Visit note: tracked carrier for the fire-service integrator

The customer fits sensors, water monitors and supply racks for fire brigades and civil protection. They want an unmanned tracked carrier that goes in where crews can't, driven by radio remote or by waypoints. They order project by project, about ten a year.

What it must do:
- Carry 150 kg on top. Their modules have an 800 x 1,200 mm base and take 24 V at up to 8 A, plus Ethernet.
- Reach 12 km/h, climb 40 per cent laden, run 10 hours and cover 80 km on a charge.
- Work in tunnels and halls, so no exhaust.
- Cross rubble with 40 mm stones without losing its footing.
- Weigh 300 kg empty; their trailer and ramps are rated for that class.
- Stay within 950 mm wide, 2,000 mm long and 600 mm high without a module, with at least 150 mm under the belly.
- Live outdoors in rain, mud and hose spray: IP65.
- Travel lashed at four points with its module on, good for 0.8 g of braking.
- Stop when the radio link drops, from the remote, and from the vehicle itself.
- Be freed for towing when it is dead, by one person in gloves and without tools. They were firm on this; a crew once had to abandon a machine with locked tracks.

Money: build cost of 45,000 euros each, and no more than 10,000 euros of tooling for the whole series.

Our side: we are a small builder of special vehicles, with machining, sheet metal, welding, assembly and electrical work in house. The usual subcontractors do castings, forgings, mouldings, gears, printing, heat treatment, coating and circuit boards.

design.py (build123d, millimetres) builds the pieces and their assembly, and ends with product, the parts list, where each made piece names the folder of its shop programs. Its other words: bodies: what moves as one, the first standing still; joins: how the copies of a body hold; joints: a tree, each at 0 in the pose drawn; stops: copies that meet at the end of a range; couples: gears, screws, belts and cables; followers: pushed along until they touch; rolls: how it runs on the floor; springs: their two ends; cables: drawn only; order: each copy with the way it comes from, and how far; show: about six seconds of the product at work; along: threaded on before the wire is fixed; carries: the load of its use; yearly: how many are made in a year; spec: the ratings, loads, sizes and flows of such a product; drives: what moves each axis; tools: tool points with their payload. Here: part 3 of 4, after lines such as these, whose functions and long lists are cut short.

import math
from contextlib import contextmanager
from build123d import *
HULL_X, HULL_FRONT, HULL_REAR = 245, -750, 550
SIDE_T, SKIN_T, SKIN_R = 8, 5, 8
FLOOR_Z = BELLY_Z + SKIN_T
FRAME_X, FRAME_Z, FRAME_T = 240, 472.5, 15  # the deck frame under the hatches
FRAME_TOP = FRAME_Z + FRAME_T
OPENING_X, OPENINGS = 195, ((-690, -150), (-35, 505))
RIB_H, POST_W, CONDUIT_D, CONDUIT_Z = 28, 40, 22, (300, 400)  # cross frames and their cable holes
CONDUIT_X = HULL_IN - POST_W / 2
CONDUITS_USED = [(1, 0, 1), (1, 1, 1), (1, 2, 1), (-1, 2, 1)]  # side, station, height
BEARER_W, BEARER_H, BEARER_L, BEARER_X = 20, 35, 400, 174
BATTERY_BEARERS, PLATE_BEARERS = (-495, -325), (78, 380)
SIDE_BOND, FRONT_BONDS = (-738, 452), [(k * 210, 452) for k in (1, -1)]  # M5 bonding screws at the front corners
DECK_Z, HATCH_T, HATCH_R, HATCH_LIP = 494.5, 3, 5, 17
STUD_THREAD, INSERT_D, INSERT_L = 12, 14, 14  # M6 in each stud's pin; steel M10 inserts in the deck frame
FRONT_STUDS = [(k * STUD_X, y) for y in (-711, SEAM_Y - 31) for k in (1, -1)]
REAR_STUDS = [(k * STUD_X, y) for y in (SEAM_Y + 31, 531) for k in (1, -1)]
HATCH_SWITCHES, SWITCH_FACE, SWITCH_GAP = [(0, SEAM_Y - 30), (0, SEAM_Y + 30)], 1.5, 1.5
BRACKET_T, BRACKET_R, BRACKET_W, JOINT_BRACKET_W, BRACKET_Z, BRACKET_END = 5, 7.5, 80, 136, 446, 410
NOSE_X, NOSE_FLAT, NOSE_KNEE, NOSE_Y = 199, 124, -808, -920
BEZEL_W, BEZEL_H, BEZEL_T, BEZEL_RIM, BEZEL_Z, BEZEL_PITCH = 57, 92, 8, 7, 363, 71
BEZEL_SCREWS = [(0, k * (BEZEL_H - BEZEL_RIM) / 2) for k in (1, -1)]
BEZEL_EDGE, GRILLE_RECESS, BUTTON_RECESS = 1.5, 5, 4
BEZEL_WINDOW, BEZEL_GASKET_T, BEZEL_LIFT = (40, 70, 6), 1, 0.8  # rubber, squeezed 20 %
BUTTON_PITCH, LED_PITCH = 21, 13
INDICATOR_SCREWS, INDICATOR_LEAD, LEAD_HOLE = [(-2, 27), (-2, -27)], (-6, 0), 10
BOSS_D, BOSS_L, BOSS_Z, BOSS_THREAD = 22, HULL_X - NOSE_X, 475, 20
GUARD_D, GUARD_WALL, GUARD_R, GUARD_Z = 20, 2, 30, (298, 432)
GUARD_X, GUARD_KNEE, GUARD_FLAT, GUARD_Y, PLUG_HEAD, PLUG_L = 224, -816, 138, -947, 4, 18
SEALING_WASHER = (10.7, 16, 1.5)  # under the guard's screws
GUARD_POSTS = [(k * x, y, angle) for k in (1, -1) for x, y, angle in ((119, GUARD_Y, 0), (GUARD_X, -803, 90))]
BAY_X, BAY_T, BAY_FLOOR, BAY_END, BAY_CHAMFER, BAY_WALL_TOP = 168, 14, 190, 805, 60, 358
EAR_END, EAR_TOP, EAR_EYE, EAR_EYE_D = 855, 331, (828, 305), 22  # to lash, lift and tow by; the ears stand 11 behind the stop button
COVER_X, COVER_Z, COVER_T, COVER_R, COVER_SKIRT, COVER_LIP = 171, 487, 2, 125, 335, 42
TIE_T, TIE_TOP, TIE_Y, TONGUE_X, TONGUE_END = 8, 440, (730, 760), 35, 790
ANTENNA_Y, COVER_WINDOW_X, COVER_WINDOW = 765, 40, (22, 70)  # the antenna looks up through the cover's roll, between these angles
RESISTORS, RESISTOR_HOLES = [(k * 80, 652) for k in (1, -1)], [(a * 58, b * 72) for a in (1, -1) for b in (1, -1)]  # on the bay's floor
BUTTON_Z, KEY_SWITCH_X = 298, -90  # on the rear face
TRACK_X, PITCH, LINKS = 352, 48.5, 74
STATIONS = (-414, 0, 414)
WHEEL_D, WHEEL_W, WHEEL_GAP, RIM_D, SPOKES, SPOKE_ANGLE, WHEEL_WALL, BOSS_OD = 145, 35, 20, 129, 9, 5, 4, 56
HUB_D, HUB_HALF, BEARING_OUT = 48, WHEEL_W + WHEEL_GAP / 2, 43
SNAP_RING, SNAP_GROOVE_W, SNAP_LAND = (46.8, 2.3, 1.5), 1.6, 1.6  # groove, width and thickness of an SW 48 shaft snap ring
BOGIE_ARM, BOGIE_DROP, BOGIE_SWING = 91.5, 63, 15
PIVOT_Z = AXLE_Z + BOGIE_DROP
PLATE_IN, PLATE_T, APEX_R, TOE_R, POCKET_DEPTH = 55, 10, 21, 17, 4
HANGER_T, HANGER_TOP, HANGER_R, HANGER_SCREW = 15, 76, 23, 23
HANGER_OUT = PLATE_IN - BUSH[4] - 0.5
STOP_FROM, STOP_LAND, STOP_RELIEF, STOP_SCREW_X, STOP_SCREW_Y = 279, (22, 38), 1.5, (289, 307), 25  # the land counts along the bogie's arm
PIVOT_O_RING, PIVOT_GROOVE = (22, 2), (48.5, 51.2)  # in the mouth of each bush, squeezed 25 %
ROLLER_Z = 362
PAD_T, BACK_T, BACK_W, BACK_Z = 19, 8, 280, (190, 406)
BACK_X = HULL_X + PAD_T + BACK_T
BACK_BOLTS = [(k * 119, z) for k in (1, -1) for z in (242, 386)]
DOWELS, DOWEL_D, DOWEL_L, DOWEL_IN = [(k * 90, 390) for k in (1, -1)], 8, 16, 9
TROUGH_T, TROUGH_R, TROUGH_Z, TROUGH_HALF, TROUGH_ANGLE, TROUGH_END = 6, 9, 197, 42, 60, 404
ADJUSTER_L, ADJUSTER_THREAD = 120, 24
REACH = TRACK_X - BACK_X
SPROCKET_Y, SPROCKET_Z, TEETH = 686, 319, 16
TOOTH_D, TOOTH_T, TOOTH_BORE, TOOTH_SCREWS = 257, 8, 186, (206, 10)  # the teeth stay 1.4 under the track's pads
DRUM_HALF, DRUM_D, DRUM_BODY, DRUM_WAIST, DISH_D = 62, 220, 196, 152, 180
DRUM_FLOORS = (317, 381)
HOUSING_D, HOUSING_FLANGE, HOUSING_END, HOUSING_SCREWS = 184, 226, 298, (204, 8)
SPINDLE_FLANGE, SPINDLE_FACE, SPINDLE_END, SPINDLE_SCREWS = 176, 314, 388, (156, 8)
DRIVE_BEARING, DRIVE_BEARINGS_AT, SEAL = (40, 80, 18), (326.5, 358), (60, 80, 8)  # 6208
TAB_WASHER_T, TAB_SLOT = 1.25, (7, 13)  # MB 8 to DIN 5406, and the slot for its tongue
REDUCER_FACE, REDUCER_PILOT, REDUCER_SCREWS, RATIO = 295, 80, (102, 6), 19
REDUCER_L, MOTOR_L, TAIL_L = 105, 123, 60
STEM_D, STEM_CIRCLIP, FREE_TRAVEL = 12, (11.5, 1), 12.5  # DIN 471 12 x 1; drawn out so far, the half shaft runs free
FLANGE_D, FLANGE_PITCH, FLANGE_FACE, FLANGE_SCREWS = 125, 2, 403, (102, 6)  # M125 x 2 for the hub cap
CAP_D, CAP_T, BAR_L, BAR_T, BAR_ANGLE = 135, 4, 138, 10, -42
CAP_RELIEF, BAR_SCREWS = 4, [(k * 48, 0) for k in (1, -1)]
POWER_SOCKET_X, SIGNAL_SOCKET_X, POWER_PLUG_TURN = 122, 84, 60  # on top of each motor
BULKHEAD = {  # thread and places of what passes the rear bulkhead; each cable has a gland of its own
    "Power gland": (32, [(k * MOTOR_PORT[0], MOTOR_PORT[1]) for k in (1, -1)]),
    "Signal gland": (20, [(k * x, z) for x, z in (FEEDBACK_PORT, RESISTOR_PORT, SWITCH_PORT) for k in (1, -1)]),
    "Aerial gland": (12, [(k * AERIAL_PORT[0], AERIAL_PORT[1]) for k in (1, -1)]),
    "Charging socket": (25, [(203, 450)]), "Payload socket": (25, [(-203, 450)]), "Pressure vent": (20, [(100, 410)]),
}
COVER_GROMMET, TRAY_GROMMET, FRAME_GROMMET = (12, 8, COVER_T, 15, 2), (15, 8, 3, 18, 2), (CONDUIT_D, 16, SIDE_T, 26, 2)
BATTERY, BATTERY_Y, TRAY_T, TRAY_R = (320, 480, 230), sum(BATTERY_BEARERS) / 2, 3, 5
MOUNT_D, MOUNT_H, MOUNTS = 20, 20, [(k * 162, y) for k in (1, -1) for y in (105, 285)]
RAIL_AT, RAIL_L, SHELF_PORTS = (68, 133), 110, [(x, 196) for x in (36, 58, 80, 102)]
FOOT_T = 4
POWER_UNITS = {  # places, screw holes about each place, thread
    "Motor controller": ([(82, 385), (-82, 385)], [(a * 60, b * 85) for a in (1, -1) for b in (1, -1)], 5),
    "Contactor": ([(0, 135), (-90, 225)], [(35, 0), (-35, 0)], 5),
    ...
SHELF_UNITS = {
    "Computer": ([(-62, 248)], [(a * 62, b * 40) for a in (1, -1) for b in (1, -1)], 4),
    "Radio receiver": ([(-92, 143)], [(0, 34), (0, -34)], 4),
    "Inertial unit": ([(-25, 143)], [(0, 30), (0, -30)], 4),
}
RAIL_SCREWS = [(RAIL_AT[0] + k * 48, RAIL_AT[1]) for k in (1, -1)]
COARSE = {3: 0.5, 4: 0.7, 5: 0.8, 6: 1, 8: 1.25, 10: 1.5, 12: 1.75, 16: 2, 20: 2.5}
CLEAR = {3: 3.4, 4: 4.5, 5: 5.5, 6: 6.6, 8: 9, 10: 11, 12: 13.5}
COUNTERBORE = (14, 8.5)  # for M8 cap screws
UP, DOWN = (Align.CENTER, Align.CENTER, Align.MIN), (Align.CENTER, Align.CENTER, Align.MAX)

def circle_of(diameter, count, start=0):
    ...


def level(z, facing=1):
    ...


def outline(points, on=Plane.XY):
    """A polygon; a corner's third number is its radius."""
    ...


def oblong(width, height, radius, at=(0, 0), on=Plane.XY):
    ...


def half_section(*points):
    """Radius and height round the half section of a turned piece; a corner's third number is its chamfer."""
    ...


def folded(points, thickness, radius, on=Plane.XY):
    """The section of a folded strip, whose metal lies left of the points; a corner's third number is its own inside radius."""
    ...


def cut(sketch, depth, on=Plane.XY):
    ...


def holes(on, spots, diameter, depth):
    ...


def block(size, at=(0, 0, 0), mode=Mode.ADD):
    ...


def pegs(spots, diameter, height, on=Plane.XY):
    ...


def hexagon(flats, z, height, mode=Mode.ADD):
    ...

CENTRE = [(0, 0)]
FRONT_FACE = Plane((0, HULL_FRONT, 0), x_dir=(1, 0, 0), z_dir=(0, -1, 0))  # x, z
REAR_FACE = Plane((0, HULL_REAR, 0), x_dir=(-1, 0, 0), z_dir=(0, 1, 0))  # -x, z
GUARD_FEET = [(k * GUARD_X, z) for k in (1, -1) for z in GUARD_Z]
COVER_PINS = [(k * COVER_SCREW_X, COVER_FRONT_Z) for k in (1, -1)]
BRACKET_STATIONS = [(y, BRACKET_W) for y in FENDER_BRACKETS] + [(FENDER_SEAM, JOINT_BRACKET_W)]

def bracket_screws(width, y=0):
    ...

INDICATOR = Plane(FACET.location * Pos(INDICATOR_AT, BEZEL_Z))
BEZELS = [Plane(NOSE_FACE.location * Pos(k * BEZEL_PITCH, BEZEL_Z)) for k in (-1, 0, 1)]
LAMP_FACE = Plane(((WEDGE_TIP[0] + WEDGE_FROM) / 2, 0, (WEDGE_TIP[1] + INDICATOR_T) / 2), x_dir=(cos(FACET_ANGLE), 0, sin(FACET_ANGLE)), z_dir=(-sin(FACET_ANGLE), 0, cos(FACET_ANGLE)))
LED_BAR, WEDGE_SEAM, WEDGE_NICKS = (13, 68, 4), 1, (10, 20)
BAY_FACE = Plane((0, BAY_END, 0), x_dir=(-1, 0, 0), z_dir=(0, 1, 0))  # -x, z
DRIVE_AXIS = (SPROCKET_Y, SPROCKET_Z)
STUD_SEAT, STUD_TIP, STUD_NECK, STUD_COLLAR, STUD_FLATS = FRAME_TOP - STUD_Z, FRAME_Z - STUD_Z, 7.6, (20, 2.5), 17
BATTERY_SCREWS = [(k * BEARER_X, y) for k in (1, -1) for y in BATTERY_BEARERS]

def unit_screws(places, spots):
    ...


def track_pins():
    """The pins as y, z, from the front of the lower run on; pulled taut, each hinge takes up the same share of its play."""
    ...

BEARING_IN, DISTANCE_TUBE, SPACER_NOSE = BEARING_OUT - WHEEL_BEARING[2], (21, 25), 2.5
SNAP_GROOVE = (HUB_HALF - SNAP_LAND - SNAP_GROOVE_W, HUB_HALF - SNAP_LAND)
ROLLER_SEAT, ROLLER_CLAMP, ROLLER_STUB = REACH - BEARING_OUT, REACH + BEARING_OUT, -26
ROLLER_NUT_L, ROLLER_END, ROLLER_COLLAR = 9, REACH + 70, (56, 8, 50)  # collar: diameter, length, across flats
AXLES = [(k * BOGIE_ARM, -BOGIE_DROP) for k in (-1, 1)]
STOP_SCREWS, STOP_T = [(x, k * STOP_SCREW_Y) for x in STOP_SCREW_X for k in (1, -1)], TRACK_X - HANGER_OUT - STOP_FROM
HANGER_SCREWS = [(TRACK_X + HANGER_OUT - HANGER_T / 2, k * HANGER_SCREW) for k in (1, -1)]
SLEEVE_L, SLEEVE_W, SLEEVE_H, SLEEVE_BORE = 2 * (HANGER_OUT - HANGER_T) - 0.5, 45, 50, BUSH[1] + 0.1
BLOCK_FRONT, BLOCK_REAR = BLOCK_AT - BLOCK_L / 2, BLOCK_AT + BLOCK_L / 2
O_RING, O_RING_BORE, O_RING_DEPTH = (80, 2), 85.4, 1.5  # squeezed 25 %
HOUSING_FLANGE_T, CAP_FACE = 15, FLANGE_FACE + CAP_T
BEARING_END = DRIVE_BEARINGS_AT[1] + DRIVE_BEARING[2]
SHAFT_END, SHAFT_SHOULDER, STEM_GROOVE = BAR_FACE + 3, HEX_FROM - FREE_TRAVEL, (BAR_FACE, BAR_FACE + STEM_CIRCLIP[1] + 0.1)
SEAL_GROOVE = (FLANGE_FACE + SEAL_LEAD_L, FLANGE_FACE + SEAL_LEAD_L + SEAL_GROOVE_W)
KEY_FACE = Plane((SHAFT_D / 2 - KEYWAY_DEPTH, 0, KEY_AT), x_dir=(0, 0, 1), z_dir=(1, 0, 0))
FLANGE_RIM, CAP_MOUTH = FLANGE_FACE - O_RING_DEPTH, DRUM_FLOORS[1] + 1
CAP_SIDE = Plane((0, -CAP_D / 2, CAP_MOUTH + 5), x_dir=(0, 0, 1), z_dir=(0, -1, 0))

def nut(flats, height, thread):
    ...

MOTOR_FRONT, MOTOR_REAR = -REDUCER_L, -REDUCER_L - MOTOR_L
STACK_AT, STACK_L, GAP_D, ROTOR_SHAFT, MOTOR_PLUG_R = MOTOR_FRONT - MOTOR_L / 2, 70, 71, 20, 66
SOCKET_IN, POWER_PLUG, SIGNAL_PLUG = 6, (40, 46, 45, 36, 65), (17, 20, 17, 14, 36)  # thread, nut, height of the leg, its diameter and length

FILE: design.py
def angled_plug(size, nut, rise, leg, length):
    """Its nut screws down on the socket's thread from z = 0; the cable leaves along +x."""
    with BuildPart() as plug:
        revolve(half_section((size / 2, 0), (nut / 2, 0, 1), (nut / 2, rise - leg / 2 - 1, 1), (leg / 2 + 1, rise - leg / 2 - 1), (leg / 2 + 1, rise + leg / 2 + 1, leg / 5), (0, rise + leg / 2 + 1), (0, SOCKET_IN), (size / 2, SOCKET_IN)), Axis.Z)
        pegs([(0, rise)], leg, length, Plane.YZ)
    return plug.part


def make_motor_plug():
    return angled_plug(*POWER_PLUG)


def make_feedback_plug():
    return angled_plug(*SIGNAL_PLUG)


def make_motor_stator():
    half = [(GAP_D / 2, STACK_L / 2), (38, STACK_L / 2), (38, STACK_L / 2 + 12, 3), (52, STACK_L / 2 + 12, 3), (52, STACK_L / 2), (55, STACK_L / 2)]
    with BuildPart() as stator:
        revolve(half_section(*[(r, STACK_AT + z, *edge) for r, z, *edge in half], *[(r, STACK_AT - z, *edge) for r, z, *edge in half[::-1]]), Axis.Z)
    return stator.part


def make_motor_rotor():
    with BuildPart() as rotor:
        pegs(CENTRE, ROTOR_SHAFT, MOTOR_L + TAIL_L - 5, level(MOTOR_FRONT, -1))
        pegs(CENTRE, 26, MOTOR_L - 24.4, level(MOTOR_REAR + 12.2))
        pegs(CENTRE, GAP_D - 1.2, STACK_L, level(STACK_AT - STACK_L / 2))
    return rotor.part


def make_brake_body():
    with BuildPart() as brake:
        revolve(half_section((48, MOTOR_REAR), (59, MOTOR_REAR), (59, MOTOR_REAR - 45, 2), (18, MOTOR_REAR - 45), (18, MOTOR_REAR - 9.4), (48, MOTOR_REAR - 9.4)), Axis.Z)
    return brake.part


def make_brake_disc():
    with BuildPart() as disc:
        revolve(half_section((ROTOR_SHAFT / 2, MOTOR_REAR - 0.2), (46, MOTOR_REAR - 0.2), (46, MOTOR_REAR - 9.2), (17, MOTOR_REAR - 9.2), (17, MOTOR_REAR - 20), (ROTOR_SHAFT / 2, MOTOR_REAR - 20)), Axis.Z)
    return disc.part


def make_encoder_ring():
    with BuildPart() as wheel:
        pegs(CENTRE, 51, 8, level(MOTOR_REAR - 47, -1))
        holes(level(MOTOR_REAR - 47), CENTRE, ROTOR_SHAFT, 8)
    return wheel.part


def make_encoder_reader():
    with BuildPart() as reader:
        block((14, 30, 10), (-33, 0, MOTOR_REAR - 55))
    return reader.part


def make_motor_tail_cover():
    with BuildPart() as cover:
        revolve(half_section((60.1, MOTOR_REAR + 7), (63, MOTOR_REAR + 7), (63, MOTOR_REAR - TAIL_L, 3), (0, MOTOR_REAR - TAIL_L), (0, MOTOR_REAR - TAIL_L + 3), (60.1, MOTOR_REAR - TAIL_L + 3)), Axis.Z)
    return cover.part


# Bought electrics

TERMINALS = {  # x, y and top of each unit's studs and plugs, and their diameter
    "Motor controller": {"plus": (-40, -58, 62, 10), "minus": (40, -58, 62, 10), "bus": (0, -58, 56, 14), "ready": (-30, -25, 56, 8), "resistor": (45, 20, 56, 14), "phases": (0, 0, 52, 32), "feedback": (0, 55, 52, 16)},
    "Contactor": {"a": (-14, 0, 72, 10), "b": (14, 0, 72, 10), "coil": (0, 17, 60, 8), "mirror": (0, -17, 60, 8)},
    "Main fuse": {"in": (-22, 0, 36, 10), "out": (22, 0, 36, 10)},
    "Isolator": {"in": (-38, 0, 36, 10), "out": (38, 0, 36, 10)},
    "Branch fuse block": {"in": (-22, 0, 36, 10), "12 V": (-4, 6, 36, 7), "24 V": (8, 6, 36, 7), "charge": (23, 6, 36, 9)},
    "Precharge resistor": {"in": (-18, 0, 22, 5), "out": (18, 0, 22, 5)},
    "Brake resistor": {"in": (0, -45, 38, 12)},
    "Bus bar": {"battery": (-27, 0, 52, 10), "right": (-9, 0, 52, 10), "small": (9, 0, 52, 10), "left": (27, 0, 52, 10)},
    "Converter 24 V": {"plus": (13, -25, 36, 7), "minus": (2, -25, 36, 7), "out": (11, 20, 36, 10)},
    "Converter 12 V": {"plus": (13, -20, 36, 7), "minus": (2, -10, 36, 7), "out": (-30, 26, 36, 10)},
    "Computer": {"supply": (40, -35, 52, 10), "bus": (40, 0, 52, 10), "radio": (-30, -35, 52, 10), "inertial": (10, -35, 52, 10), "payload": (-30, 35, 52, 10)},
    "Radio receiver": {"data": (0, 15, 32, 10), "aerial": (-14, -12, 32, 7), "stop": (12, -12, 32, 9)},
    "Inertial unit": {"data": (0, 10, 30, 10), "aerial": (0, -12, 30, 7)},
}
BOARD_PLUGS = {"supply": (-36, -31), "lamps": (-14, -31), "buttons": (8, -31), "indicator": (31, -31), "right drive": (-22, 31), "left drive": (6, 31), "computer": (-47, 12)}


@contextmanager
def electric_unit(name, foot):
    """A unit's foot plate with its screw holes and terminals, round the housing that the caller adds."""
    _, spots, thread = (POWER_UNITS | SHELF_UNITS | {"Brake resistor": (RESISTORS, RESISTOR_HOLES, 5)})[name]
    extrude(oblong(*foot, 4), FOOT_T)
    yield
    holes(level(FOOT_T), spots, CLEAR[thread], FOOT_T)
    for x, y, top, diameter in TERMINALS[name].values():
        pegs([(x, y)], diameter, top)


def ribbed(width, length, height, ribs):
    block((width, length, height - 6))
    with Locations((0, 0, height - 6)):
        with GridLocations((width - 3) / (ribs - 1), 0, ribs, 1):
            Box(3, length, 6, align=UP)


def make_motor_controller():
    with BuildPart() as unit:
        with electric_unit("Motor controller", (140, 190)):
            extrude(oblong(132, 152, 10), 46)
    return unit.part


def make_contactor():
    with BuildPart() as unit:
        with electric_unit("Contactor", (84, 30)):
            pegs(CENTRE, 54, 54)
    return unit.part


def make_main_fuse():
    with BuildPart() as unit:
        with electric_unit("Main fuse", (98, 30)):
            block((70, 28, 18))
            block((24, 20, 28))
    return unit.part


def make_isolator():
    with BuildPart() as unit:
        with electric_unit("Isolator", (96, 68)):
            block((92, 26, 20))
            pegs(CENTRE, 60, 48)
            block((12, 56, 70))
    return unit.part


def make_branch_fuse_block():
    with BuildPart() as unit:
        with electric_unit("Branch fuse block", (92, 40)):
            block((66, 40, 20))
            block((40, 16, 32), (10, -10, 0))
    return unit.part


def make_precharge_resistor():
    with BuildPart() as unit:
        with electric_unit("Precharge resistor", (70, 20)):
            block((48, 16, 16))
    return unit.part


def make_brake_resistor():
    with BuildPart() as unit:
        with electric_unit("Brake resistor", (136, 156)):
            ribbed(130, 130, 34, 11)
    return unit.part


def make_bus_bar():
    with BuildPart() as unit:
        with electric_unit("Bus bar", (98, 24)):
            block((72, 22, 38))
    return unit.part


def converter(name):
    with BuildPart() as unit:
        with electric_unit(name, (96, 40)):
            ribbed(72, 72, 30, 7)
    return unit.part


def make_converter_24_v():
    return converter("Converter 24 V")


def make_converter_12_v():
    return converter("Converter 12 V")


def make_computer():
    with BuildPart() as unit:
        with electric_unit("Computer", (136, 100)):
            ribbed(110, 104, 46, 10)
    return unit.part


def make_radio_receiver():
    with BuildPart() as unit:
        with electric_unit("Radio receiver", (40, 80)):
            extrude(oblong(56, 56, 5), 26)
    return unit.part


def make_inertial_unit():
    with BuildPart() as unit:
        with electric_unit("Inertial unit", (36, 72)):
            extrude(oblong(46, 48, 5), 24)
    return unit.part


BATTERY_POSTS, BATTERY_POST_Z, BATTERY_POST_L, BATTERY_FOOT = {"plus": -135, "minus": 58, "bus": 110, "key": -70}, 130, 12, 5

def make_battery():
    width, length, height = BATTERY
    with BuildPart() as pack:
        extrude(oblong(width, length, 12), height)
        chamfer(pack.edges().group_by(Axis.Z)[-1], 5)
        for y in BATTERY_BEARERS:
            block((2 * BEARER_X + 24, 60, BATTERY_FOOT), (0, y - BATTERY_Y, 0))
            cut(oblong(140, 40, 10, (0, y - BATTERY_Y)), 20, level(height))
            block((140, 12, 8), (0, y - BATTERY_Y, height - 8))
        holes(level(BATTERY_FOOT), [(x, y - BATTERY_Y) for x, y in BATTERY_SCREWS], CLEAR[8], BATTERY_FOOT)
        pegs([(BATTERY_POST_Z, x) for x in BATTERY_POSTS.values()], 22, BATTERY_POST_L, Plane.ZX.offset(length / 2))
    return pack.part


RAIL_H, RELAY, TERMINAL_BLOCK, RELAY_X, TERMINAL_X = 7.5, (45, 90, 85), (42, 60, 48), -21.5, 22.5
FUSE_TERMINAL, BLADE_FUSE, FUSE_X = (8, 60, 48), (5, 19, 12), 48  # the blade fuse is ISO 8820-3 type C


def make_mounting_rail():
    hat = [(-17.5, RAIL_H - 1), (-13.5, RAIL_H - 1), (-13.5, 0), (13.5, 0), (13.5, RAIL_H - 1), (17.5, RAIL_H - 1)]  # top hat rail TH 35 x 7.5
    with BuildPart() as rail:
        extrude(folded(hat, 1, 0.3, Plane.YZ), RAIL_L / 2, both=True)
        holes(level(1), [(x - RAIL_AT[0], 0) for x, _ in RAIL_SCREWS], CLEAR[4], 1)
    return rail.part


def rail_unit(size, poles):
    """Stands on the rail's top at z = 0, with a hook under each of its lips."""
    with BuildPart() as unit:
        block(size)
        for k in (1, -1):
            block((size[0], 2, 3), (0, k * 18.5, -3))
            block((size[0], 0.7, 2), (0, k * 17.15, -3))
        holes(level(size[2]), [((i - (poles - 1) / 2) * 5.2, k * (size[1] / 2 - 9)) for i in range(poles) for k in (1, -1)], 3.5, 3)
    return unit.part


def make_safety_relay():
    return rail_unit(RELAY, 8)


def make_terminal_block():
    return rail_unit(TERMINAL_BLOCK, 8)


def make_payload_fuse():
    with BuildPart() as fuse:
        add(rail_unit(FUSE_TERMINAL, 1))
        block(BLADE_FUSE, (0, 0, FUSE_TERMINAL[2]))
    return fuse.part


def panel_part(thread, reach, *head):
    """A fitting whose head seats on a panel at z = 0, and whose thread reaches so far behind."""
    with BuildPart() as fitting:
        revolve(half_section((0, -reach), (thread / 2, -reach), (thread / 2, 0), *head, (0, head[-1][1])), Axis.Z)
    return fitting.part


def gland(thread, flats, bore):
    with BuildPart() as body:
        add(panel_part(thread, 10, (flats / 2 - 1, 0), (flats / 2 - 1, 26, flats / 6)))
        hexagon(flats, 0, 6)
        hexagon(flats, 10, 9)
        holes(level(26), CENTRE, bore, 36)
    return body.part


def make_power_gland():
    return gland(32, 36, 20)


def make_signal_gland():
    return gland(20, 24, 8)


def make_aerial_gland():
    return gland(12, 15, 3)


def make_charging_socket():
    return panel_part(25, 24, (18, 0), (18, 4), (15, 4), (15, 22, 2))


def make_payload_socket():
    return panel_part(25, 24, (17, 0), (17, 4), (14, 4), (14, 18, 2))


def make_pressure_vent():
    return panel_part(20, 10, (13, 0), (13, 8, 2))


def make_antenna():
    return panel_part(16, 14, (32, 0), (30, 18, 6))


def make_hatch_switch():
    return panel_part(12, 44, (6, SWITCH_FACE))


def make_panel_nut(thread):
    return nut({12: 15, 16: 20, 20: 24, 22: 26, 25: 30, 32: 36}[thread], 3.5, thread)


CONTACTS_D = 20


def make_stop_button():
    with BuildPart() as button:
        add(panel_part(22, 14, (14.75, 0), (14.75, 11), (10, 11), (10, 20), (20, 20), (20, 39, 7)))
        pegs(CENTRE, CONTACTS_D, 33, level(-14, -1))
    return button.part


def make_key_switch():
    """Drawn with its key out; the lug keeps it from turning in the panel."""
    with BuildPart() as switch:
        add(panel_part(22, 16, (15, 0), (15, 9, 1.5)))
        pegs(CENTRE, CONTACTS_D, 29, level(-16, -1))
        block((2.8, 3, 2), (0, 11, -2))
        block((2, 8, 6), (0, 0, 3), Mode.SUBTRACT)
    return switch.part


BOX_D, BOX_L, BOX_GLAND = 36, 48, (30, 36)  # the gland's place along the box, and its top


def make_switch_box():
    """A sealed cup that screws onto a 22 mm operator from behind, in place of its nut; its gland points to +y."""
    with BuildPart() as box:
        revolve(half_section((11, 0), (BOX_D / 2, 0, 0.5), (BOX_D / 2, BOX_L, 2), (0, BOX_L), (0, BOX_L - 2.5), (BOX_D / 2 - 2.5, BOX_L - 2.5), (BOX_D / 2 - 2.5, 7), (11, 7)), Axis.Z)
        pegs([(BOX_GLAND[0], 0)], 15, BOX_GLAND[1] - 16, Plane.ZX.offset(16))
        holes(Plane.ZX.offset(BOX_GLAND[1]), [(BOX_GLAND[0], 0)], 6, BOX_GLAND[1] - 10)
    return box.part


LAMP_FLANGE, LAMP_DEPTH = 2.5, 30


def make_head_lamp():
    """Seats on the inside of the nose, at z = 0."""
    with BuildPart() as lamp:
        extrude(oblong(52, BEZEL_H + 2, 6), LAMP_FLANGE)
        extrude(oblong(42, 70, 6), LAMP_DEPTH)
        extrude(oblong(39, 69, 6), -SKIN_T + 0.3)
        holes(level(LAMP_FLANGE), BEZEL_SCREWS, CLEAR[3], LAMP_FLANGE)
    return lamp.part


BUTTON_D, BUTTON_BASE = 14, 4


def make_button_unit():
    with BuildPart() as unit:
        with BuildSketch():
            SlotOverall(2 * BUTTON_PITCH + 24, 24, rotation=90)
        extrude(amount=BUTTON_BASE)
        pegs(CENTRE, 22, 14, level(0, -1))
        pegs(CENTRE, 20, 44, level(0, -1))
    return unit.part


def lens(diameter, height):
    with BuildPart() as cap:
        revolve(outline([(0, 0), (diameter / 2, 0), (diameter / 2, height, height * 0.7), (0, height)], Plane.XZ), Axis.Z)
    return cap.part


def make_push_button():
    return lens(BUTTON_D, 2)


def make_indicator_bar():
    with BuildPart() as bar:
        extrude(oblong(*LED_BAR[:2], 2), LED_BAR[2])
    return bar.part


def make_indicator_lens():
    return lens(7.5, 1.4)


# The pieces

RED, GREY, DARK, BLACK, SILVER = "#e3231e paint", "#7b7b75 paint", "#3b3c3b paint", "#1d1d1d plastic", "#b4b4b0 paint"
SHEET, BAR, STEEL, STRONG = "aluminium 5052-H32", "aluminium 6061-T6", "mild steel S235", "alloy steel 42CrMo4"


def thread(male, d, start, end, pitch=None):
    start, end = ((0, 0, z) if isinstance(z, (int, float)) else z for z in (start, end))
    return {"male": male, "d": d, "pitch": pitch or COARSE[d], "from": list(start), "to": list(end)}


def made(material, finish, *names, **more):
    return {name: {"folder": name.lower().replace(" ", "_"), "material": material, "finish": finish, **more} for name in names}


def bought(name, sold_as, material, finish, grams, *threads):
    return {name: {"bought": sold_as, "material": material, "finish": finish, "grams": grams, **({"threads": list(threads)} if threads else {})}}


GEAR_MOTOR = "planetary gearbox 19:1 with brushless motor 48 V 3 kW 8 N m, 5150 rpm at most, Hall sensors, spring brake 12 N m 24 V and encoder, IP65"
BUTTON_UNIT, INDICATOR_BAR = "triple push button 22 mm, IP66, 24 V", "LED indicator bar, five lamps, 24 V 10 mA, IP67"
BUTTONS = {"Start button": "#4f9a55 plastic", "Halt button": "#c42a26 plastic", "Reset button": "#4d6b57 plastic"}
LENSES = {"Yellow lens": "#e8e23a plastic", "White lens": "#e2c4e6 plastic", "Green lens": "#4fe0a0 plastic", "Blue lens": "#8f92bd plastic"}
# Stainless screws are A4-80 and black ones 10.9. Thread lock also seals those that pass a wall, and is used on the flange bolts, hatch switches, roller spindles and roller nuts too.
SCREW_KINDS = {"Cap screw": "ISO4762", "Countersunk screw": "ISO10642", "Button screw": "ISO7380"}

PIECES = {
    **made(SHEET, RED, "Hull floor", "Hull side", "Cross frame", "Nose wall", "Nose top", "Nose chin", "Bay wall", "Bay floor", "Bay tie", "Bay cover", "Front hatch", "Rear hatch",
           "Front left fender", "Front right fender", "Rear left fender", "Rear right fender", "Front station pad", "Front right station pad", "Outrigger back", "Front outrigger back",
           "Middle outrigger", "Front left outrigger", "Front right outrigger", "Rear left outrigger", "Rear right outrigger"),
    **made(SHEET, RED, "Deck frame", threads=[thread(False, INSERT_D, (*spot, FRAME_T), (*spot, 0), 1.5) for spot in FRONT_STUDS + REAR_STUDS]),
    **made(SHEET, RED, "Station pad", threads=[thread(False, 20, (0, ROLLER_Z, PAD_T), (0, ROLLER_Z, 0))]),
    **made(SHEET, "aluminium", "Battery tray", "Power plate", "Electronics tray"),
    **made(BAR, RED, "Floor bearer", "Lashing boss", "Cover pin", "Pivot sleeve", "Hatch side rib", "Hatch cross rib"),
    **made(BAR, "aluminium", "Lamp grille", "Button plate", "Aluminium road wheel centre", "Aluminium road wheel disc", "Aluminium road wheel hub", "Aluminium idler disc"),
    **made(BAR, GREY, "Ring bracket", "Bogie plate"),
    **made(BAR, GREY, "Hub cap", threads=[thread(False, FLANGE_D, CAP_MOUTH, FLANGE_FACE - CAP_RELIEF, FLANGE_PITCH)]),
    **made(BAR, GREY, "Left tensioner block", "Right tensioner block", threads=[thread(False, 12, (0, BLOCK_REAR, 0), (0, BLOCK_REAR - ADJUSTER_THREAD, 0))]),
    **made(BAR, DARK, "Drive housing", "Sprocket drum", "Wheel spacer", "Pivot hanger", "Bogie stop"),
    **made(STEEL, RED, "Guard rail", "Guard post", "Guard plug"),
    **made("structural steel S355", RED, "Fender bracket", "Fender joint bracket"),
    **made(STEEL, GREY, "Fork arm", "Fork bridge", "Left track guard", "Right track guard", "Release bar"),
    **made(STEEL, "zinc steel", "Distance tube", "Bearing spacer", "Spring seat"),
    **made("wear steel 450 HB", "#6b6b67 paint", "Drive sprocket toothed ring"),
    **made("steel C45", "zinc steel", "Wheel axle", "Idler axle"),
    **made("steel C45", "chrome", "Tensioner ram"),
    **made(STRONG, "blackened steel", "Pivot pin", "Sprocket spindle", "Half shaft"),
    **made(STRONG, "blackened steel", "Drive flange", threads=[thread(True, FLANGE_D, FLANGE_RIM, DRUM_FLOORS[1], FLANGE_PITCH)]),
    **made(STRONG, "zinc steel", "Roller spindle", threads=[thread(True, 20, ROLLER_STUB, -5), thread(True, 16, ROLLER_CLAMP - 1, ROLLER_CLAMP + ROLLER_NUT_L + 1, 1.5)]),
    **made("stainless steel 303", "stainless steel", "Roller nut", threads=[thread(False, 16, 0, ROLLER_NUT_L, 1.5)]),
    **made("stainless steel 303", "stainless steel", "Deck stud", threads=[thread(True, 10, STUD_TIP, STUD_SEAT - 3)]),
    **made("phosphor bronze", "#a88f72 bronze", "Guide tube"),
    **made("spring steel", "blackened steel", "Tension spring", "Inner spring"),
    **made("TPU", "#7a5233 plastic", "Polyurethane road wheel tyre", "Idler tyre"),
    **made("foam", "black rubber", "Front gasket", "Rear gasket"),
    **made("rubber EPDM", "black rubber", "Bezel gasket", "Indicator gasket"),
    **made("PA12", SILVER, "Indicator housing"),
    **made("FR4", "green", "Interface board"),
    "Clinch nut": {"bought": "CLINCH M5"},
    "Tray clinch nut": {"bought": "CLINCH M4"},
    "Fender washer": {"bought": "ISO7089 M5", "finish": "stainless steel"},
    "Switch lock nut": {"bought": "ISO4035 M12x1"},
    "Board standoff": {"bought": "STANDOFF M3x10"},
    "Adjuster screw": {"bought": "ISO4017 M12x120"},
    "Adjuster nut": {"bought": "ISO4032 M12"},
    "Idler nut": {"bought": "ISO7040 M16"},
    "Key screw with thread lock": {"bought": "ISO4026 M10x20"},
    "Tapping screw": {"bought": "TAPPING 2.9x13"},
    "O ring": {"bought": "ORING 80x2"},
    "Shaft O ring": {"bought": "ORING 9.5x1.5"},
    "Pivot O ring": {"bought": "ORING 22x2"},
    "Dowel": {"bought": "ISO2338 8x16"},
    "Stud plug": {"bought": "ISO4026 M6x6", "finish": "stainless steel"},
    **bought("Track", "link track, pitch 48.5, 140 wide, 74 links with guide horns and rubber pads, pins 8 x 144", "rubber on glass-filled nylon links, stainless pins", "#303230 rubber", 18500),
    **bought("Flange bolt", "hex flange bolt M12 x 25, class 8.8, zinc plated, DIN 6921", "steel, class 8.8", "zinc steel", 46, thread(True, 12, -3.5, -25)),
    **bought("Sprocket bearing inner ring", "ball bearing 6208-2RS C4, 40 x 80 x 18", "bearing steel", "steel", 120),
    **bought("Sprocket bearing outer ring", "ball bearing 6208-2RS C4, 40 x 80 x 18", "bearing steel", "steel", 250),
    **bought("Wheel bearing inner ring", "ball bearing 6004-2RS C4, 20 x 42 x 12", "bearing steel", "steel", 22),
    **bought("Wheel bearing outer ring", "ball bearing 6004-2RS C4, 20 x 42 x 12", "bearing steel", "steel", 47),
    **bought("Bearing lock nut", "bearing nut KM 8, M40 x 1.5, DIN 981", "steel", "steel", 85, thread(False, 40, 0, 9, 1.5)),
    **bought("Tab washer", "tab washer MB 8, 40 x 62 x 1.25, DIN 5406", "steel", "steel", 12),
    **bought("Ram circlip", "bore circlip DIN 472 42 x 1.75, groove 44.5 x 1.85", "spring steel", "blackened steel", 5.4),
    **bought("Stem circlip", "shaft circlip DIN 471 12 x 1, groove 11.5 x 1.1", "stainless spring steel 301", "stainless steel", 0.5),
    **bought("Wheel snap ring", "shaft snap ring SW 48, 2.3 x 1.5, groove 46.8 x 1.6", "stainless spring steel 301", "stainless steel", 4.1),
    **bought("Thread insert", "solid thread insert M10 in M14 x 1.5, 14 long, self-locking", "steel, zinc plated", "zinc steel", 8, thread(True, INSERT_D, 0, INSERT_L, 1.5), thread(False, 10, INSERT_L, 0)),
    **bought("Shaft seal", "rotary shaft seal 60 x 80 x 8, type AS, nbr", "rubber", "black rubber", 39),
    **bought("Ram wiper", "rod wiper 50 x 58 x 5, nbr", "rubber", "black rubber", 6),
    **bought("Sealing washer", "bonded seal M10, 10.7 x 16 x 1.5, nbr lip", "stainless steel 304", "stainless steel", 1),
    **bought("Shaft key", "parallel key DIN 6885 A 8 x 7 x 50", "steel C45", "steel", 21),
    **bought("Pivot bush", "flanged sintered bush 25 x 32 x 25, flange 39 x 3.5", "sintered bronze SINT-A50, oil-soaked", "bronze", 61),
    **bought("Stud washer", "flat washer 12.5 x 20 x 1.5, EPDM", "rubber", "black rubber", 0.4),
    **bought("Hub set screw", "grub screw M5 x 6, nylon point", "steel, 45H", "blackened steel", 0.6, thread(True, 5, 0, -4.8)),
    **bought("Tray mount", "rubber buffer mount 20 x 20 M6, stud and tapped hole", "rubber", "black rubber", 18, thread(True, 6, 0, -6), thread(False, 6, MOUNT_H, MOUNT_H - 8)),
    **bought("Hatch hinge fixed leaf", "strap hinge 104 x 22, stainless", "stainless steel 316", "stainless steel", 34),
    **bought("Hatch hinge moving leaf", "strap hinge 104 x 22, stainless", "stainless steel 316", "stainless steel", 32),
    **bought("Fender hinge rear leaf", "strap hinge 150 x 22, stainless", "stainless steel 316", "stainless steel", 44),
    **bought("Fender hinge front leaf", "strap hinge 150 x 22, stainless", "stainless steel 316", "stainless steel", 42),
    **bought("Bow handle", "bow handle, holes 96 apart, stainless", "stainless steel 304", "stainless steel", 46),
    **bought("Reducer case", GEAR_MOTOR, "steel", "#55585c paint", 3900, *[thread(False, 8, (*spot, 0), (*spot, -18)) for spot in circle_of(*REDUCER_SCREWS)]),
    **bought("Reducer output", GEAR_MOTOR, "steel", "steel", 2300),
    **bought("Reducer input", GEAR_MOTOR, "steel", "steel", 340),
    **bought("Motor case", GEAR_MOTOR, "aluminium", "#202226 paint", 1400,
             *[thread(True, size, (0, MOTOR_PLUG_R, x - REDUCER_FACE), (0, MOTOR_PLUG_R - SOCKET_IN, x - REDUCER_FACE), pitch) for x, size, pitch in ((POWER_SOCKET_X, POWER_PLUG[0], 1.5), (SIGNAL_SOCKET_X, SIGNAL_PLUG[0], 1))]),
    **bought("Motor stator", GEAR_MOTOR, "laminated silicon steel and copper", "copper", 3500),
    **bought("Motor rotor", GEAR_MOTOR, "steel with neodymium magnets", "nickel", 2300),
    **bought("Brake body", GEAR_MOTOR, "steel", "zinc steel", 2350),
    **bought("Brake disc", GEAR_MOTOR, "steel hub, aluminium disc with linings", "black linings", 255),
    **bought("Encoder ring", GEAR_MOTOR, "steel", "steel", 70),
    **bought("Encoder reader", GEAR_MOTOR, "PA6", BLACK, 15),
    **bought("Motor tail cover", GEAR_MOTOR, "aluminium", "#202226 paint", 300),
    **bought("Motor plug", "angled power plug M40, keyed, three poles 75 A, IP67", "zinc", "nickel", 380, thread(False, POWER_PLUG[0], 0, SOCKET_IN, 1.5)),
    **bought("Feedback plug", "angled signal plug M17, keyed, 17 poles, IP67", "zinc", "nickel", 50, thread(False, SIGNAL_PLUG[0], 0, SOCKET_IN, 1)),
    **bought("Battery", "lithium battery 51.2 V 130 Ah 6656 Wh, with protection, thermistors, key input and CAN", "aluminium", "#27406b paint", 52000),
    **bought("Motor controller", "brushless motor controller 48 V, 80 A, 160 A peak, CAN, brake chopper, ready contact", "aluminium", "#2b2d31 paint", 1700),
    **bought("Contactor", "sealed DC contactor 300 A with mirror contact, coil 24 V with suppressor", "PA6-GF30", BLACK, 430),
    **bought("Main fuse", "fuse 250 A 80 V in its holder", "PA6-GF30", BLACK, 150),
    **bought("Precharge resistor", "resistor 47 ohm 50 W, aluminium housed, with a 5 A fuse at the lug of each lead", "aluminium", "gold", 35),
    **bought("Branch fuse block", "fuse block 80 V with fuses of 5 A, 10 A and 50 A", "PA6-GF30", BLACK, 140),
    **bought("Brake resistor", "brake resistor 1.5 ohm 500 W, 2.2 kW for 30 s, with thermal switch, IP65", "aluminium", "aluminium", 1100),
    **bought("Bus bar", "bus bar 300 A, four studs", "brass", "nickel", 160),
    **bought("Converter 24 V", "fused DC converter 48 V to 24 V 15 A", "aluminium", "aluminium", 320),
    **bought("Converter 12 V", "fused DC converter 48 V to 12 V 10 A", "aluminium", "aluminium", 300),
    **bought("Computer", "fanless vehicle computer 12 V 25 W, CAN and Ethernet", "aluminium", "#33363a paint", 900),
    **bought("Radio receiver", "safety remote control receiver 868 MHz, 12 V 2 W, two stop contacts that open on loss of signal, aerial socket", "ABS", "#d9a514 plastic", 140),
    **bought("Inertial unit", "inertial and satellite navigation unit, 12 V 1 W, aerial socket", "aluminium", "#d2691e paint", 110),
    **bought("Isolator", "battery isolator switch 275 A 60 V, surface mounted", "PA6-GF30", "#b3201b plastic", 190),
    **bought("Mounting rail", "top hat rail TH 35 x 7.5", "galvanised steel", "zinc steel", 38),
    **bought("Safety relay", "configurable two-channel safety relay 24 V with monitored reset, feedback loop and timed outputs, for 35 mm rail", "PA6", "#e5c21a plastic", 260),
    **bought("Terminal block", "terminal block, eight poles 2.5 mm2, for 35 mm rail", "PA6", "#8d9296 plastic", 80),
    **bought("Payload fuse", "fuse terminal with blade fuse 10 A 32 V, for 35 mm rail", "PA6", BLACK, 20),
    **bought("Power gland", "cable gland M32, IP68", "brass", "nickel", 95, thread(True, 32, 0, -10, 1.5)),
    **bought("Aerial gland", "cable gland M12, IP68", "brass", "nickel", 12, thread(True, 12, 0, -10, 1.5)),
    **bought("Switch box", "sealed rear box for a 22 mm operator, with its cable gland, IP67", "PA6", BLACK, 30, thread(False, 22, 0, 7, 1.5)),
    **bought("Signal gland", "cable gland M20, IP68", "brass", "nickel", 35, thread(True, 20, 0, -10, 1.5)),
    **bought("Charging socket", "panel socket M25, two poles 60 V 40 A, with cap, IP67", "PA6", BLACK, 60, thread(True, 25, 0, -24, 1.5)),
    **bought("Payload socket", "panel socket M25, 24 V 10 A and Ethernet, with cap, IP67", "brass", "nickel", 70, thread(True, 25, 0, -24, 1.5)),
    **bought("Pressure vent", "membrane pressure vent M20, IP68", "PA6", BLACK, 6, thread(True, 20, 0, -10, 1.5)),
    **bought("Antenna", "puck antenna, 868 MHz and satellite, IP67", "ASA", BLACK, 90, thread(True, 16, 0, -14, 1.5)),
    **bought("Hatch switch", "inductive safety switch M12, 24 V, 4 mm on any metal", "brass", "nickel", 25, thread(True, 12, 0, -44, 1)),
    **bought("Stop button", "emergency stop button 22 mm, 40 mm head, twist release, 2 NC, IP67", "PA6", "red plastic", 56, thread(True, 22, 0, -14, 1.5)),
    **bought("Key switch", "panel key switch 22 mm, 2 positions, maintained, 1 NO, IP65", "PA6", BLACK, 56, thread(True, 22, -2, -16, 1.5)),
    **bought("Head lamp", "LED lamp module 24 V 6 W, gasketed, IP67", "aluminium", "#17140f plastic", 110),
    **bought("Button unit", BUTTON_UNIT, "PA6", BLACK, 45, thread(True, 22, 0, -14, 1.5)),
    **bought("Indicator bar", INDICATOR_BAR, "PC", BLACK, 6),
}
for name, colour in BUTTONS.items():
    PIECES |= bought(name, BUTTON_UNIT, "PA6", colour, 1)
for name, colour in LENSES.items():
    PIECES |= bought(name, INDICATOR_BAR, "PC", colour, 0.1)
for name, (hole, bore, sheet, *_), grams in (("Cover grommet", COVER_GROMMET, 1), ("Tray grommet", TRAY_GROMMET, 1.5), ("Frame grommet", FRAME_GROMMET, 4)):
    PIECES |= bought(name, f"rubber grommet for a {hole} mm hole, {hole} x {bore}, {sheet} mm panel", "rubber", "black rubber", grams)
    PIECES[name]["flexible"] = True
for size, grams in ((12, 2.5), (16, 4.5), (20, 5.5), (22, 6), (25, 8.5), (32, 9.5)):
    PIECES |= bought(f"Panel nut M{size}", f"lock nut M{size} x 1.5", "brass", "nickel", grams, thread(False, size, 0, 3.5, 1.5))


# The assembly, step by step

PLACES, BODIES, TYRES, PADS = {}, {"hull": []}, {}, {}
JOINS, JOINTS, STOPS, COUPLES, FOLLOWERS, SPRINGS, ORDER = [], [], [], [], [], [], []
OPEN_GROUPS = [ORDER]
SIDES = {"left": 1, "right": -1}
OUTBOARD = Plane.YZ.location  # x, y, z of a piece become y, z, x of the vehicle
FLIP = Rot(180, 0, 0)
FRONT_WAY, REAR_WAY = OPENINGS[0][0] + 90, OPENINGS[1][1] - 160


def direction(place, way=(0, 0, 1)):
    return [round(value, 6) + 0.0 for value in (place * Pos(*way)).position - place.position]


def placed(piece, place, body):
    PLACES.setdefault(piece, []).append(place)
    name = f"{piece}-{len(PLACES[piece])}"
    BODIES.setdefault(body, []).append(name)
    return name


def put(piece, places, way=(0, 0, 1), travel=60, body="hull", join=None, to=(), via=None):
    """Copies that each come from their own direction way, inside the hull through a deck opening at y = via. join ties each to the copies named in to. Gives their names."""
    places = [places] if isinstance(places, Location) else places
    names, steps = [placed(piece, place, body) for place in places], {}
    for name, place in zip(names, places):
        JOINS.extend([name, other, join] for other in to)
        if via:
            first = Vector(direction(place, way)) * travel
            x, y, z = place.position + first
            OPEN_GROUPS[-1].append({"put": [name], "path": [list(first), [max(-120, min(x, 120)) - x, via - y, 0], [0, 0, DECK_Z + 80 - z]]})
        else:
            steps.setdefault(tuple(direction(place, way)), []).append(name)
    OPEN_GROUPS[-1].extend({"put": copies, "from": list(side), "travel": travel} for side, copies in steps.items())
    return names


def put_unit(parts, place, way=(0, 0, 1), travel=60):
    """The parts of one bought unit, each as piece, body and, if it has one, its place in the unit."""
    names = [placed(piece, place * offset[0] if offset else place, body) for piece, body, *offset in parts]
    OPEN_GROUPS[-1].append({"put": names, "from": direction(place, way), "travel": travel})
    return names


@contextmanager
def group(name, place=Location(), way=(0, 0, 1), travel=100, path=None):
    OPEN_GROUPS.append([])
    yield
    ORDER.append({"group": name, "steps": OPEN_GROUPS.pop()})
    OPEN_GROUPS[-1].append({"put": ["@" + name], **({"path": path} if path else {"from": direction(place, way), "travel": travel})})


def spread(on, spots):
    return [(on.location if isinstance(on, Plane) else on) * Pos(*spot) for spot in spots]


def screws(kind, d, length, on, spots=CENTRE, body="hull", via=None, depth=2):
    lock = "nylon patch" if d == 4 else "thread lock"  # the M4 screws hold plastic cases too, which thread lock would crack
    piece = f"{kind} M{d}x{length} with {lock}"
    PIECES.setdefault(piece, {"bought": f"{SCREW_KINDS[kind]} M{d}x{length}", "finish": "blackened steel" if kind == "Countersunk screw" else "stainless steel"})
    return put(piece, spread(on, spots), travel=length + (45 if via else depth), body=body, via=via)


def hinge(name, on, place, **more):
    JOINTS.append({"name": name, "type": "hinge", "on": on, "moves": name, "at": list(place.position), "axis": [1, 0, 0], **more})


def sided(side, y=0):
    """The frame of a station, with +x outboard."""
    return Pos(0, y, 0) * Rot(0, 0, 0 if side > 0 else 180)


def through_panel(piece, places, size, via=None):
    put(piece, places)
    put(f"Panel nut M{size}", [place * Pos(0, 0, -SKIN_T) * FLIP for place in places], travel=45, via=via)


def build_hull():
    floor = put("Hull floor", Location())
    sides = [put("Hull side", Pos(side * (HULL_X - SIDE_T / 2) - SIDE_T / 2, 0, 0) * OUTBOARD, (0, 0, side), join="weld", to=floor) for side in (1, -1)]
    put("Cross frame", [Plane.XZ.offset(-y - SIDE_T / 2).location for y in STATIONS], (0, 1, 0), 300, join="weld", to=floor + sides[0] + sides[1])
    put("Floor bearer", [Pos(0, y, FLOOR_Z) for y in BATTERY_BEARERS + PLATE_BEARERS], travel=300, join="weld", to=floor)
    put("Deck frame", Pos(0, 0, FRAME_Z), join="weld", to=floor + sides[0] + sides[1])
    for side, wall in zip((1, -1), sides):
        front, *others = [sided(side, y) * Pos(HULL_X, 0, 0) * OUTBOARD for y in STATIONS]
        PADS[side] = put("Front station pad" if side > 0 else "Front right station pad", front, join="weld", to=wall) + put("Station pad", others, join="weld", to=wall)
    nose = put("Nose wall", Location(), (0, -1, 0), join="weld", to=floor)
    put("Nose top", Location(), (0, 0, 1), join="weld", to=nose + ["Deck frame-1"])
    put("Nose chin", Location(), (0, 0, -1), join="weld", to=nose + floor)
    bosses = [sided(side, HULL_FRONT - BOSS_D / 2) * Pos(NOSE_X, 0, BOSS_Z) * OUTBOARD for side in (1, -1)]
    put("Lashing boss", bosses, join="weld", to=nose + ["Deck frame-1"])
    put("Cover pin", spread(REAR_FACE, COVER_PINS), join="weld", to=floor)
    bay = put("Bay floor", Location(), (0, 1, 0), join="weld", to=floor)
    walls = [put("Bay wall", Pos(side * (BAY_X - BAY_T / 2) - BAY_T / 2, *DRIVE_AXIS) * OUTBOARD, (0, 0, side), join="weld", to=floor + bay)[0] for side in (1, -1)]
    put("Bay tie", Pos(0, 0, TIE_TOP - TIE_T), join="weld", to=walls)
    put("Thread insert", spread(level(FRAME_TOP - INSERT_L), FRONT_STUDS + REAR_STUDS), travel=16)
    screws("Button screw", 5, 8, FRONT_FACE, FRONT_BONDS)
    for side in (1, -1):
        screws("Button screw", 5, 8, sided(side, SIDE_BOND[0]) * Pos(HULL_X, 0, SIDE_BOND[1]) * OUTBOARD)
    for boss in bosses:
        screws("Button screw", 8, 16, boss * Pos(0, 0, BOSS_L))


def build_panels():
    resistors = [placed("Brake resistor", place, "hull") for place in spread(level(BAY_FLOOR + SKIN_T), RESISTORS)]
    ORDER.append({"put": resistors, "path": [[0, 0, BAY_WALL_TOP - BAY_FLOOR], [0, EAR_END - HULL_REAR, 0]]})  # from behind, under the tie
    screws("Cap screw", 5, 10, level(BAY_FLOOR + SKIN_T + FOOT_T), unit_screws(RESISTORS, RESISTOR_HOLES), depth=COVER_Z - BAY_FLOOR)
    for piece, (size, spots) in BULKHEAD.items():
        through_panel(piece, spread(REAR_FACE, [(-x, z) for x, z in spots]), size, REAR_WAY)
    for piece, x in (("Stop button", 0), ("Key switch", KEY_SWITCH_X)):
        put(piece, BAY_FACE.location * Pos(-x, BUTTON_Z))
        put("Switch box", BAY_FACE.location * Pos(-x, BUTTON_Z, -SKIN_T) * Rot(0, 180, 0), travel=45)
    put("Frame grommet", [Plane.XZ.offset(SIDE_T / 2 - STATIONS[i]).location * Pos(k * CONDUIT_X, CONDUIT_Z[j]) for k, i, j in CONDUITS_USED], travel=15, via=FRONT_WAY)
    put("Antenna", Pos(0, ANTENNA_Y, TIE_TOP))
    put("Panel nut M16", Pos(0, ANTENNA_Y, TIE_TOP - TIE_T) * FLIP, travel=20)
    put("Hatch switch", spread(level(DECK_Z - HATCH_T - SWITCH_GAP - SWITCH_FACE), HATCH_SWITCHES))
    put("Switch lock nut", [place * FLIP for place in spread(level(FRAME_Z), HATCH_SWITCHES)], travel=45, via=FRONT_WAY)
    for face in BEZELS:
        inside, outside = face.location * Pos(0, 0, -SKIN_T) * FLIP, face.location * Pos(0, 0, BEZEL_LIFT)
        put("Bezel gasket", face.location)
        if face is BEZELS[1]:
            put("Button plate", outside)
            screws("Cap screw", 3, 10, inside, BEZEL_SCREWS, via=FRONT_WAY)
            caps = [(name, "hull", Pos(0, (1 - i) * BUTTON_PITCH, BUTTON_BASE)) for i, name in enumerate(BUTTONS)]
            put_unit([("Button unit", "hull"), *caps], outside * Pos(0, 0, BEZEL_T - BUTTON_RECESS))
            put("Panel nut M22", outside * FLIP, via=FRONT_WAY)
        else:
            put("Lamp grille", outside)
            put("Head lamp", inside, via=FRONT_WAY)
            screws("Cap screw", 3, 12, inside * Pos(0, 0, LAMP_FLANGE), BEZEL_SCREWS, via=FRONT_WAY)
    put("Indicator gasket", INDICATOR.location)
    housing = put("Indicator housing", INDICATOR.offset(BEZEL_LIFT).location)
    put("Tapping screw", spread(INDICATOR.location * Pos(0, 0, -SKIN_T) * FLIP, INDICATOR_SCREWS), travel=40, via=FRONT_WAY)
    colours = ["Yellow lens", "White lens", "Green lens", "Green lens", "Blue lens"]
    lenses = [(name, "hull", Pos(0, (2 - i) * LED_PITCH, LED_BAR[2])) for i, name in enumerate(colours)]
    bar = put_unit([("Indicator bar", "hull"), *lenses], INDICATOR.offset(BEZEL_LIFT).location * LAMP_FACE.location * Pos(0, 0, 1 - LED_BAR[2]), travel=20)
    JOINS.extend([bar[0], potted, "glue"] for potted in housing + bar[1:])
    with group("guard", way=(0, -1, 0), travel=200):
        lower = put("Guard rail", Pos(0, 0, GUARD_Z[0]))
        posts = put("Guard post", [Pos(x, y, GUARD_Z[0]) * Rot(0, 0, angle) * Rot(0, -90, 0) for x, y, angle in GUARD_POSTS], (1, 0, 0), join="weld", to=lower)
        upper = put("Guard rail", Pos(0, 0, GUARD_Z[1]), join="weld", to=posts)
        for rail, z in zip((lower, upper), GUARD_Z):
            put("Guard plug", spread(FRONT_FACE, [(k * GUARD_X, z) for k in (1, -1)]), (0, 0, -1), 25, join="weld", to=rail)
    behind = FRONT_FACE.location * Pos(0, 0, -SKIN_T) * Rot(0, 180, 0)
    put("Sealing washer", spread(behind, GUARD_FEET), via=FRONT_WAY)
    screws("Cap screw", 10, 20, behind * Pos(0, 0, SEALING_WASHER[2]), GUARD_FEET, via=FRONT_WAY)
    for side in (1, -1):
        for y, width in BRACKET_STATIONS:
            put("Fender bracket" if width == BRACKET_W else "Fender joint bracket", sided(side, y), (1, 0, 0))
            screws("Cap screw", 6, 12, sided(side, y) * Pos(HULL_X + BRACKET_T, 0, 0) * OUTBOARD, bracket_screws(width))

def build_drive(name, side):
    sprocket, rotor, dog, cap = (f"{name} {body}" for body in ("sprocket", "rotor", "half shaft", "hub cap"))
    axis = Plane((0, *DRIVE_AXIS), x_dir=(0, 1, 0), z_dir=(side, 0, 0)).location
    pin_y, pin_z = max(track_pins())
    clocking = Rot(0, 0, side * math.degrees(math.atan2(pin_z - SPROCKET_Z, pin_y - SPROCKET_Y)))
    notch, upright = axis * clocking, Rot(0, 0, 0 if side > 0 else 180)

    def at(x, frame=axis):
        return frame * Pos(0, 0, x)

    put("Drive housing", axis, travel=30)
    screws("Cap screw", 8, 30, at(BAY_X + HOUSING_FLANGE_T), circle_of(*HOUSING_SCREWS, 22.5))
    with group(f"{name} drive cartridge", axis, travel=320):
        still = [(piece, "hull") for piece in ("Reducer case", "Motor case", "Motor stator", "Brake body", "Encoder reader", "Motor tail cover")]
        fast = [(piece, rotor) for piece in ("Reducer input", "Motor rotor", "Brake disc", "Encoder ring")]
        unit = put_unit([*still, *fast, ("Reducer output", sprocket, upright * clocking)], at(REDUCER_FACE) * upright)
        with group(dog, axis, travel=75):
            shaft = put("Half shaft", notch, body=dog)
            put("Shaft key", notch * KEY_FACE.location, travel=10, body=dog, join="press", to=shaft)
        put("O ring", at(REDUCER_FACE + O_RING_DEPTH / 2), travel=140)
        put("Sprocket spindle", axis, travel=140)
        screws("Cap screw", 8, 25, at(SPINDLE_FACE - COUNTERBORE[1]), circle_of(*REDUCER_SCREWS))
    screws("Cap screw", 8, 20, at(SPINDLE_FACE - COUNTERBORE[1]), circle_of(*SPINDLE_SCREWS, 22.5))
    for piece, x, turn in (("Feedback plug", SIGNAL_SOCKET_X, 0), ("Motor plug", POWER_SOCKET_X, POWER_PLUG_TURN)):
        put(piece, Pos(side * x, SPROCKET_Y, SPROCKET_Z + MOTOR_PLUG_R - SOCKET_IN) * Rot(0, 0, -90 - side * turn), travel=110)
    with group(sprocket, axis, travel=150):
        drum = put("Sprocket drum", notch, body=sprocket)
        for face in (at(TRACK_X + DRUM_HALF, notch), at(TRACK_X - DRUM_HALF, notch) * FLIP):
            put("Drive sprocket toothed ring", face, travel=10, body=sprocket)
            screws("Countersunk screw", 6, 20, at(TOOTH_T, face), circle_of(*TOOTH_SCREWS), sprocket)
        rings = [("Sprocket bearing outer ring", sprocket), ("Sprocket bearing inner ring", "hull")]
        JOINS.append([put_unit(rings, at(DRIVE_BEARINGS_AT[0]), (0, 0, -1), 70)[0], drum[0], "press"])
        put("Shaft seal", at(DRUM_FLOORS[0]), (0, 0, -1), 45, sprocket, "press", drum)
        put("Bearing spacer", at(DRIVE_BEARINGS_AT[0] + DRIVE_BEARING[2]), travel=80)
        JOINS.append([put_unit(rings, at(DRIVE_BEARINGS_AT[1]), travel=70)[0], drum[0], "press"])
    put("Tab washer", at(BEARING_END))
    put("Bearing lock nut", at(BEARING_END + TAB_WASHER_T))
    put("O ring", at(DRUM_FLOORS[1] - O_RING_DEPTH / 2), body=sprocket)
    flange = put("Drive flange", notch, body=sprocket)
    screws("Cap screw", 8, 25, at(FLANGE_RIM - COUNTERBORE[1], notch), circle_of(*FLANGE_SCREWS), sprocket)
    put("O ring", at(FLANGE_FACE - O_RING_DEPTH / 2), body=sprocket)
    put("Shaft O ring", at(sum(SEAL_GROOVE) / 2), travel=20, body=dog)
    handle = axis * Rot(0, 0, BAR_ANGLE)
    with group(cap, axis, travel=45):
        cover = put("Hub cap", handle, body=cap)
        bar = put("Release bar", at(CAP_FACE, handle), body=cap)
        screws("Countersunk screw", 4, 8, at(FLANGE_FACE, handle) * FLIP, BAR_SCREWS, cap)
        drag = put("Hub set screw", handle * CAP_SIDE.offset(1).location, travel=10, body=cap)
    clip = put("Stem circlip", at(STEM_GROOVE[1] - STEM_CIRCLIP[1], handle), travel=10, body=dog, join="snap", to=shaft)
    hinge(sprocket, "hull", at(TRACK_X))
    hinge(rotor, "hull", at(REDUCER_FACE + STACK_AT))
    outward = {"on": sprocket, "at": list(at(FLANGE_FACE).position), "axis": direction(axis)}
    JOINTS.append({"name": cap, "type": "screw", "moves": cap, **outward, "pitch": FLANGE_PITCH, "range": [0, 360 * FREE_TRAVEL / FLANGE_PITCH], "holds_by": drag + flange})
    JOINTS.append({"name": dog, "type": "slide", "moves": dog, **outward, "range": [0, FREE_TRAVEL]})
    STOPS.append({"joint": dog, "at": FREE_TRAVEL, "between": shaft + flange})
    FOLLOWERS.append({"joint": dog, "between": clip + bar, "pushed": True})
    COUPLES.append({"follows": rotor, "drive": sprocket, "ratio": RATIO, "between": [unit[len(still)], unit[-1]], "unit": True})


def build_twin(name, middle, on, way=(0, 0, 1), spacers=True):
    """Two wheels on a hub with its bearings; z of middle points outboard."""
    idler = name.endswith("idler")
    with group(name, middle, way, 200):
        hub = put("Aluminium road wheel hub", middle, body=name)
        for end, label, centre in ((-1, "inner", "Aluminium road wheel disc"), (1, "outer", "Aluminium road wheel centre")):
            place = middle * (FLIP if idler and end < 0 else Rot(0, 0, SPOKE_ANGLE)) * Pos(0, 0, WHEEL_GAP / 2 if idler or end > 0 else -HUB_HALF)
            with group(f"{name} {label}", middle, (0, 0, end), 40):
                wheel = put("Aluminium idler disc" if idler else centre, place, body=name, join="press", to=hub)
                TYRES.setdefault(name, []).extend(put("Idler tyre" if idler else "Polyurethane road wheel tyre", place, body=name, join="overmould", to=wheel))
        put("Wheel snap ring", [middle * flip * Pos(0, 0, SNAP_GROOVE[1] - SNAP_RING[2]) for flip in (Location(), FLIP)], travel=10, body=name, join="snap", to=hub)
        rings = [("Wheel bearing outer ring", name), ("Wheel bearing inner ring", on)]
        JOINS.append([put_unit(rings, middle * Pos(0, 0, -BEARING_OUT), (0, 0, -1), 20)[0], hub[0], "press"])
        put("Distance tube", middle * Pos(0, 0, -BEARING_IN), travel=80, body=on)
        JOINS.append([put_unit(rings, middle * Pos(0, 0, BEARING_IN), travel=20)[0], hub[0], "press"])
        if spacers:
            put("Wheel spacer", [middle * flip * Pos(0, 0, BEARING_OUT) for flip in (Location(), FLIP)], travel=10, body=on)
    hinge(name, on, middle)


def build_station(name, side, number):
    position = ("front", "middle", "rear")[number - 1]
    station, bogie = sided(side, STATIONS[number - 1]), f"{name} {position} bogie"
    back = station * Pos(BACK_X, 0, 0) * OUTBOARD
    put("Dowel", spread(back * Pos(0, 0, -BACK_T - DOWEL_IN), DOWELS), travel=20, join="press", to=[PADS[side][number - 1]])
    with group(f"{name} {position} outrigger", back):
        if number == 1:
            plate = put("Front outrigger back", Pos(side * (BACK_X - BACK_T / 2) - BACK_T / 2, STATIONS[0], 0) * OUTBOARD)
        else:
            plate = put("Outrigger back", back * Pos(0, 0, -BACK_T))
        put((f"Front {name} outrigger", "Middle outrigger", f"Rear {name} outrigger")[number - 1], station, (1, 0, 0), join="weld", to=plate)
    put("Flange bolt", spread(back, BACK_BOLTS), travel=27)
    pivot = station * Pos(TRACK_X, 0, PIVOT_Z) * OUTBOARD
    ends = [pivot, pivot * Rot(0, 180, 0)]
    with group(bogie, station, (0, 0, -1)):
        inner = put("Bogie plate", ends[1] * Pos(0, 0, PLATE_IN), body=bogie)
        with group(f"{bogie} pin", pivot, travel=15):
            put("Pivot pin", pivot, body=bogie)
            put("Pivot O ring", [end * Pos(0, 0, sum(PIVOT_GROOVE) / 2) for end in ends], travel=20, body=bogie)
        with group(f"{bogie} inner hanger", pivot, travel=145):
            stop = put("Bogie stop", pivot * Pos(0, 0, STOP_FROM - TRACK_X))
            bush = put("Pivot bush", ends[1] * Pos(0, 0, HANGER_OUT), travel=50, join="press", to=stop)
        sleeve = put("Pivot sleeve", pivot * Pos(0, 0, -SLEEVE_L / 2), travel=110, join="glue", to=bush)
        with group(f"{bogie} outer hanger", pivot, travel=45):
            hanger = put("Pivot hanger", pivot * Pos(0, 0, HANGER_OUT - HANGER_T))
            bush = put("Pivot bush", pivot * Pos(0, 0, HANGER_OUT), travel=30, join="press", to=hanger)
        JOINS.append([*sleeve, *bush, "glue"])
        for i, spot in enumerate(AXLES[::side]):
            middle, wheel = pivot * Pos(*spot), f"{name} road wheel {2 * number - 1 + i}"
            put("Wheel axle", middle, travel=10, body=bogie)
            build_twin(wheel, middle, bogie)
        put("Bogie plate", pivot * Pos(0, 0, PLATE_IN), travel=15, body=bogie)
        for end in ends:
            screws("Countersunk screw", 8, 20, end * Pos(0, 0, PLATE_IN + PLATE_T), AXLES, bogie)
    screws("Countersunk screw", 6, 16, station * Pos(0, 0, TROUGH_Z + TROUGH_T), HANGER_SCREWS)
    screws("Cap screw", 8, 18, station * Pos(0, 0, TROUGH_Z + TROUGH_T), STOP_SCREWS)
    hinge(bogie, "hull", pivot, range=[-BOGIE_SWING, BOGIE_SWING], holds_by="load")
    STOPS.extend({"joint": bogie, "at": k * BOGIE_SWING, "between": inner + stop} for k in (1, -1))
    if number > 1:
        root = back * Pos(0, ROLLER_Z)
        put("Roller spindle", root, travel=30)
        build_twin(f"{name} return roller {number - 1}", root * Pos(0, 0, REACH), "hull", spacers=False)
        put("Roller nut", root * Pos(0, 0, ROLLER_CLAMP), travel=35)
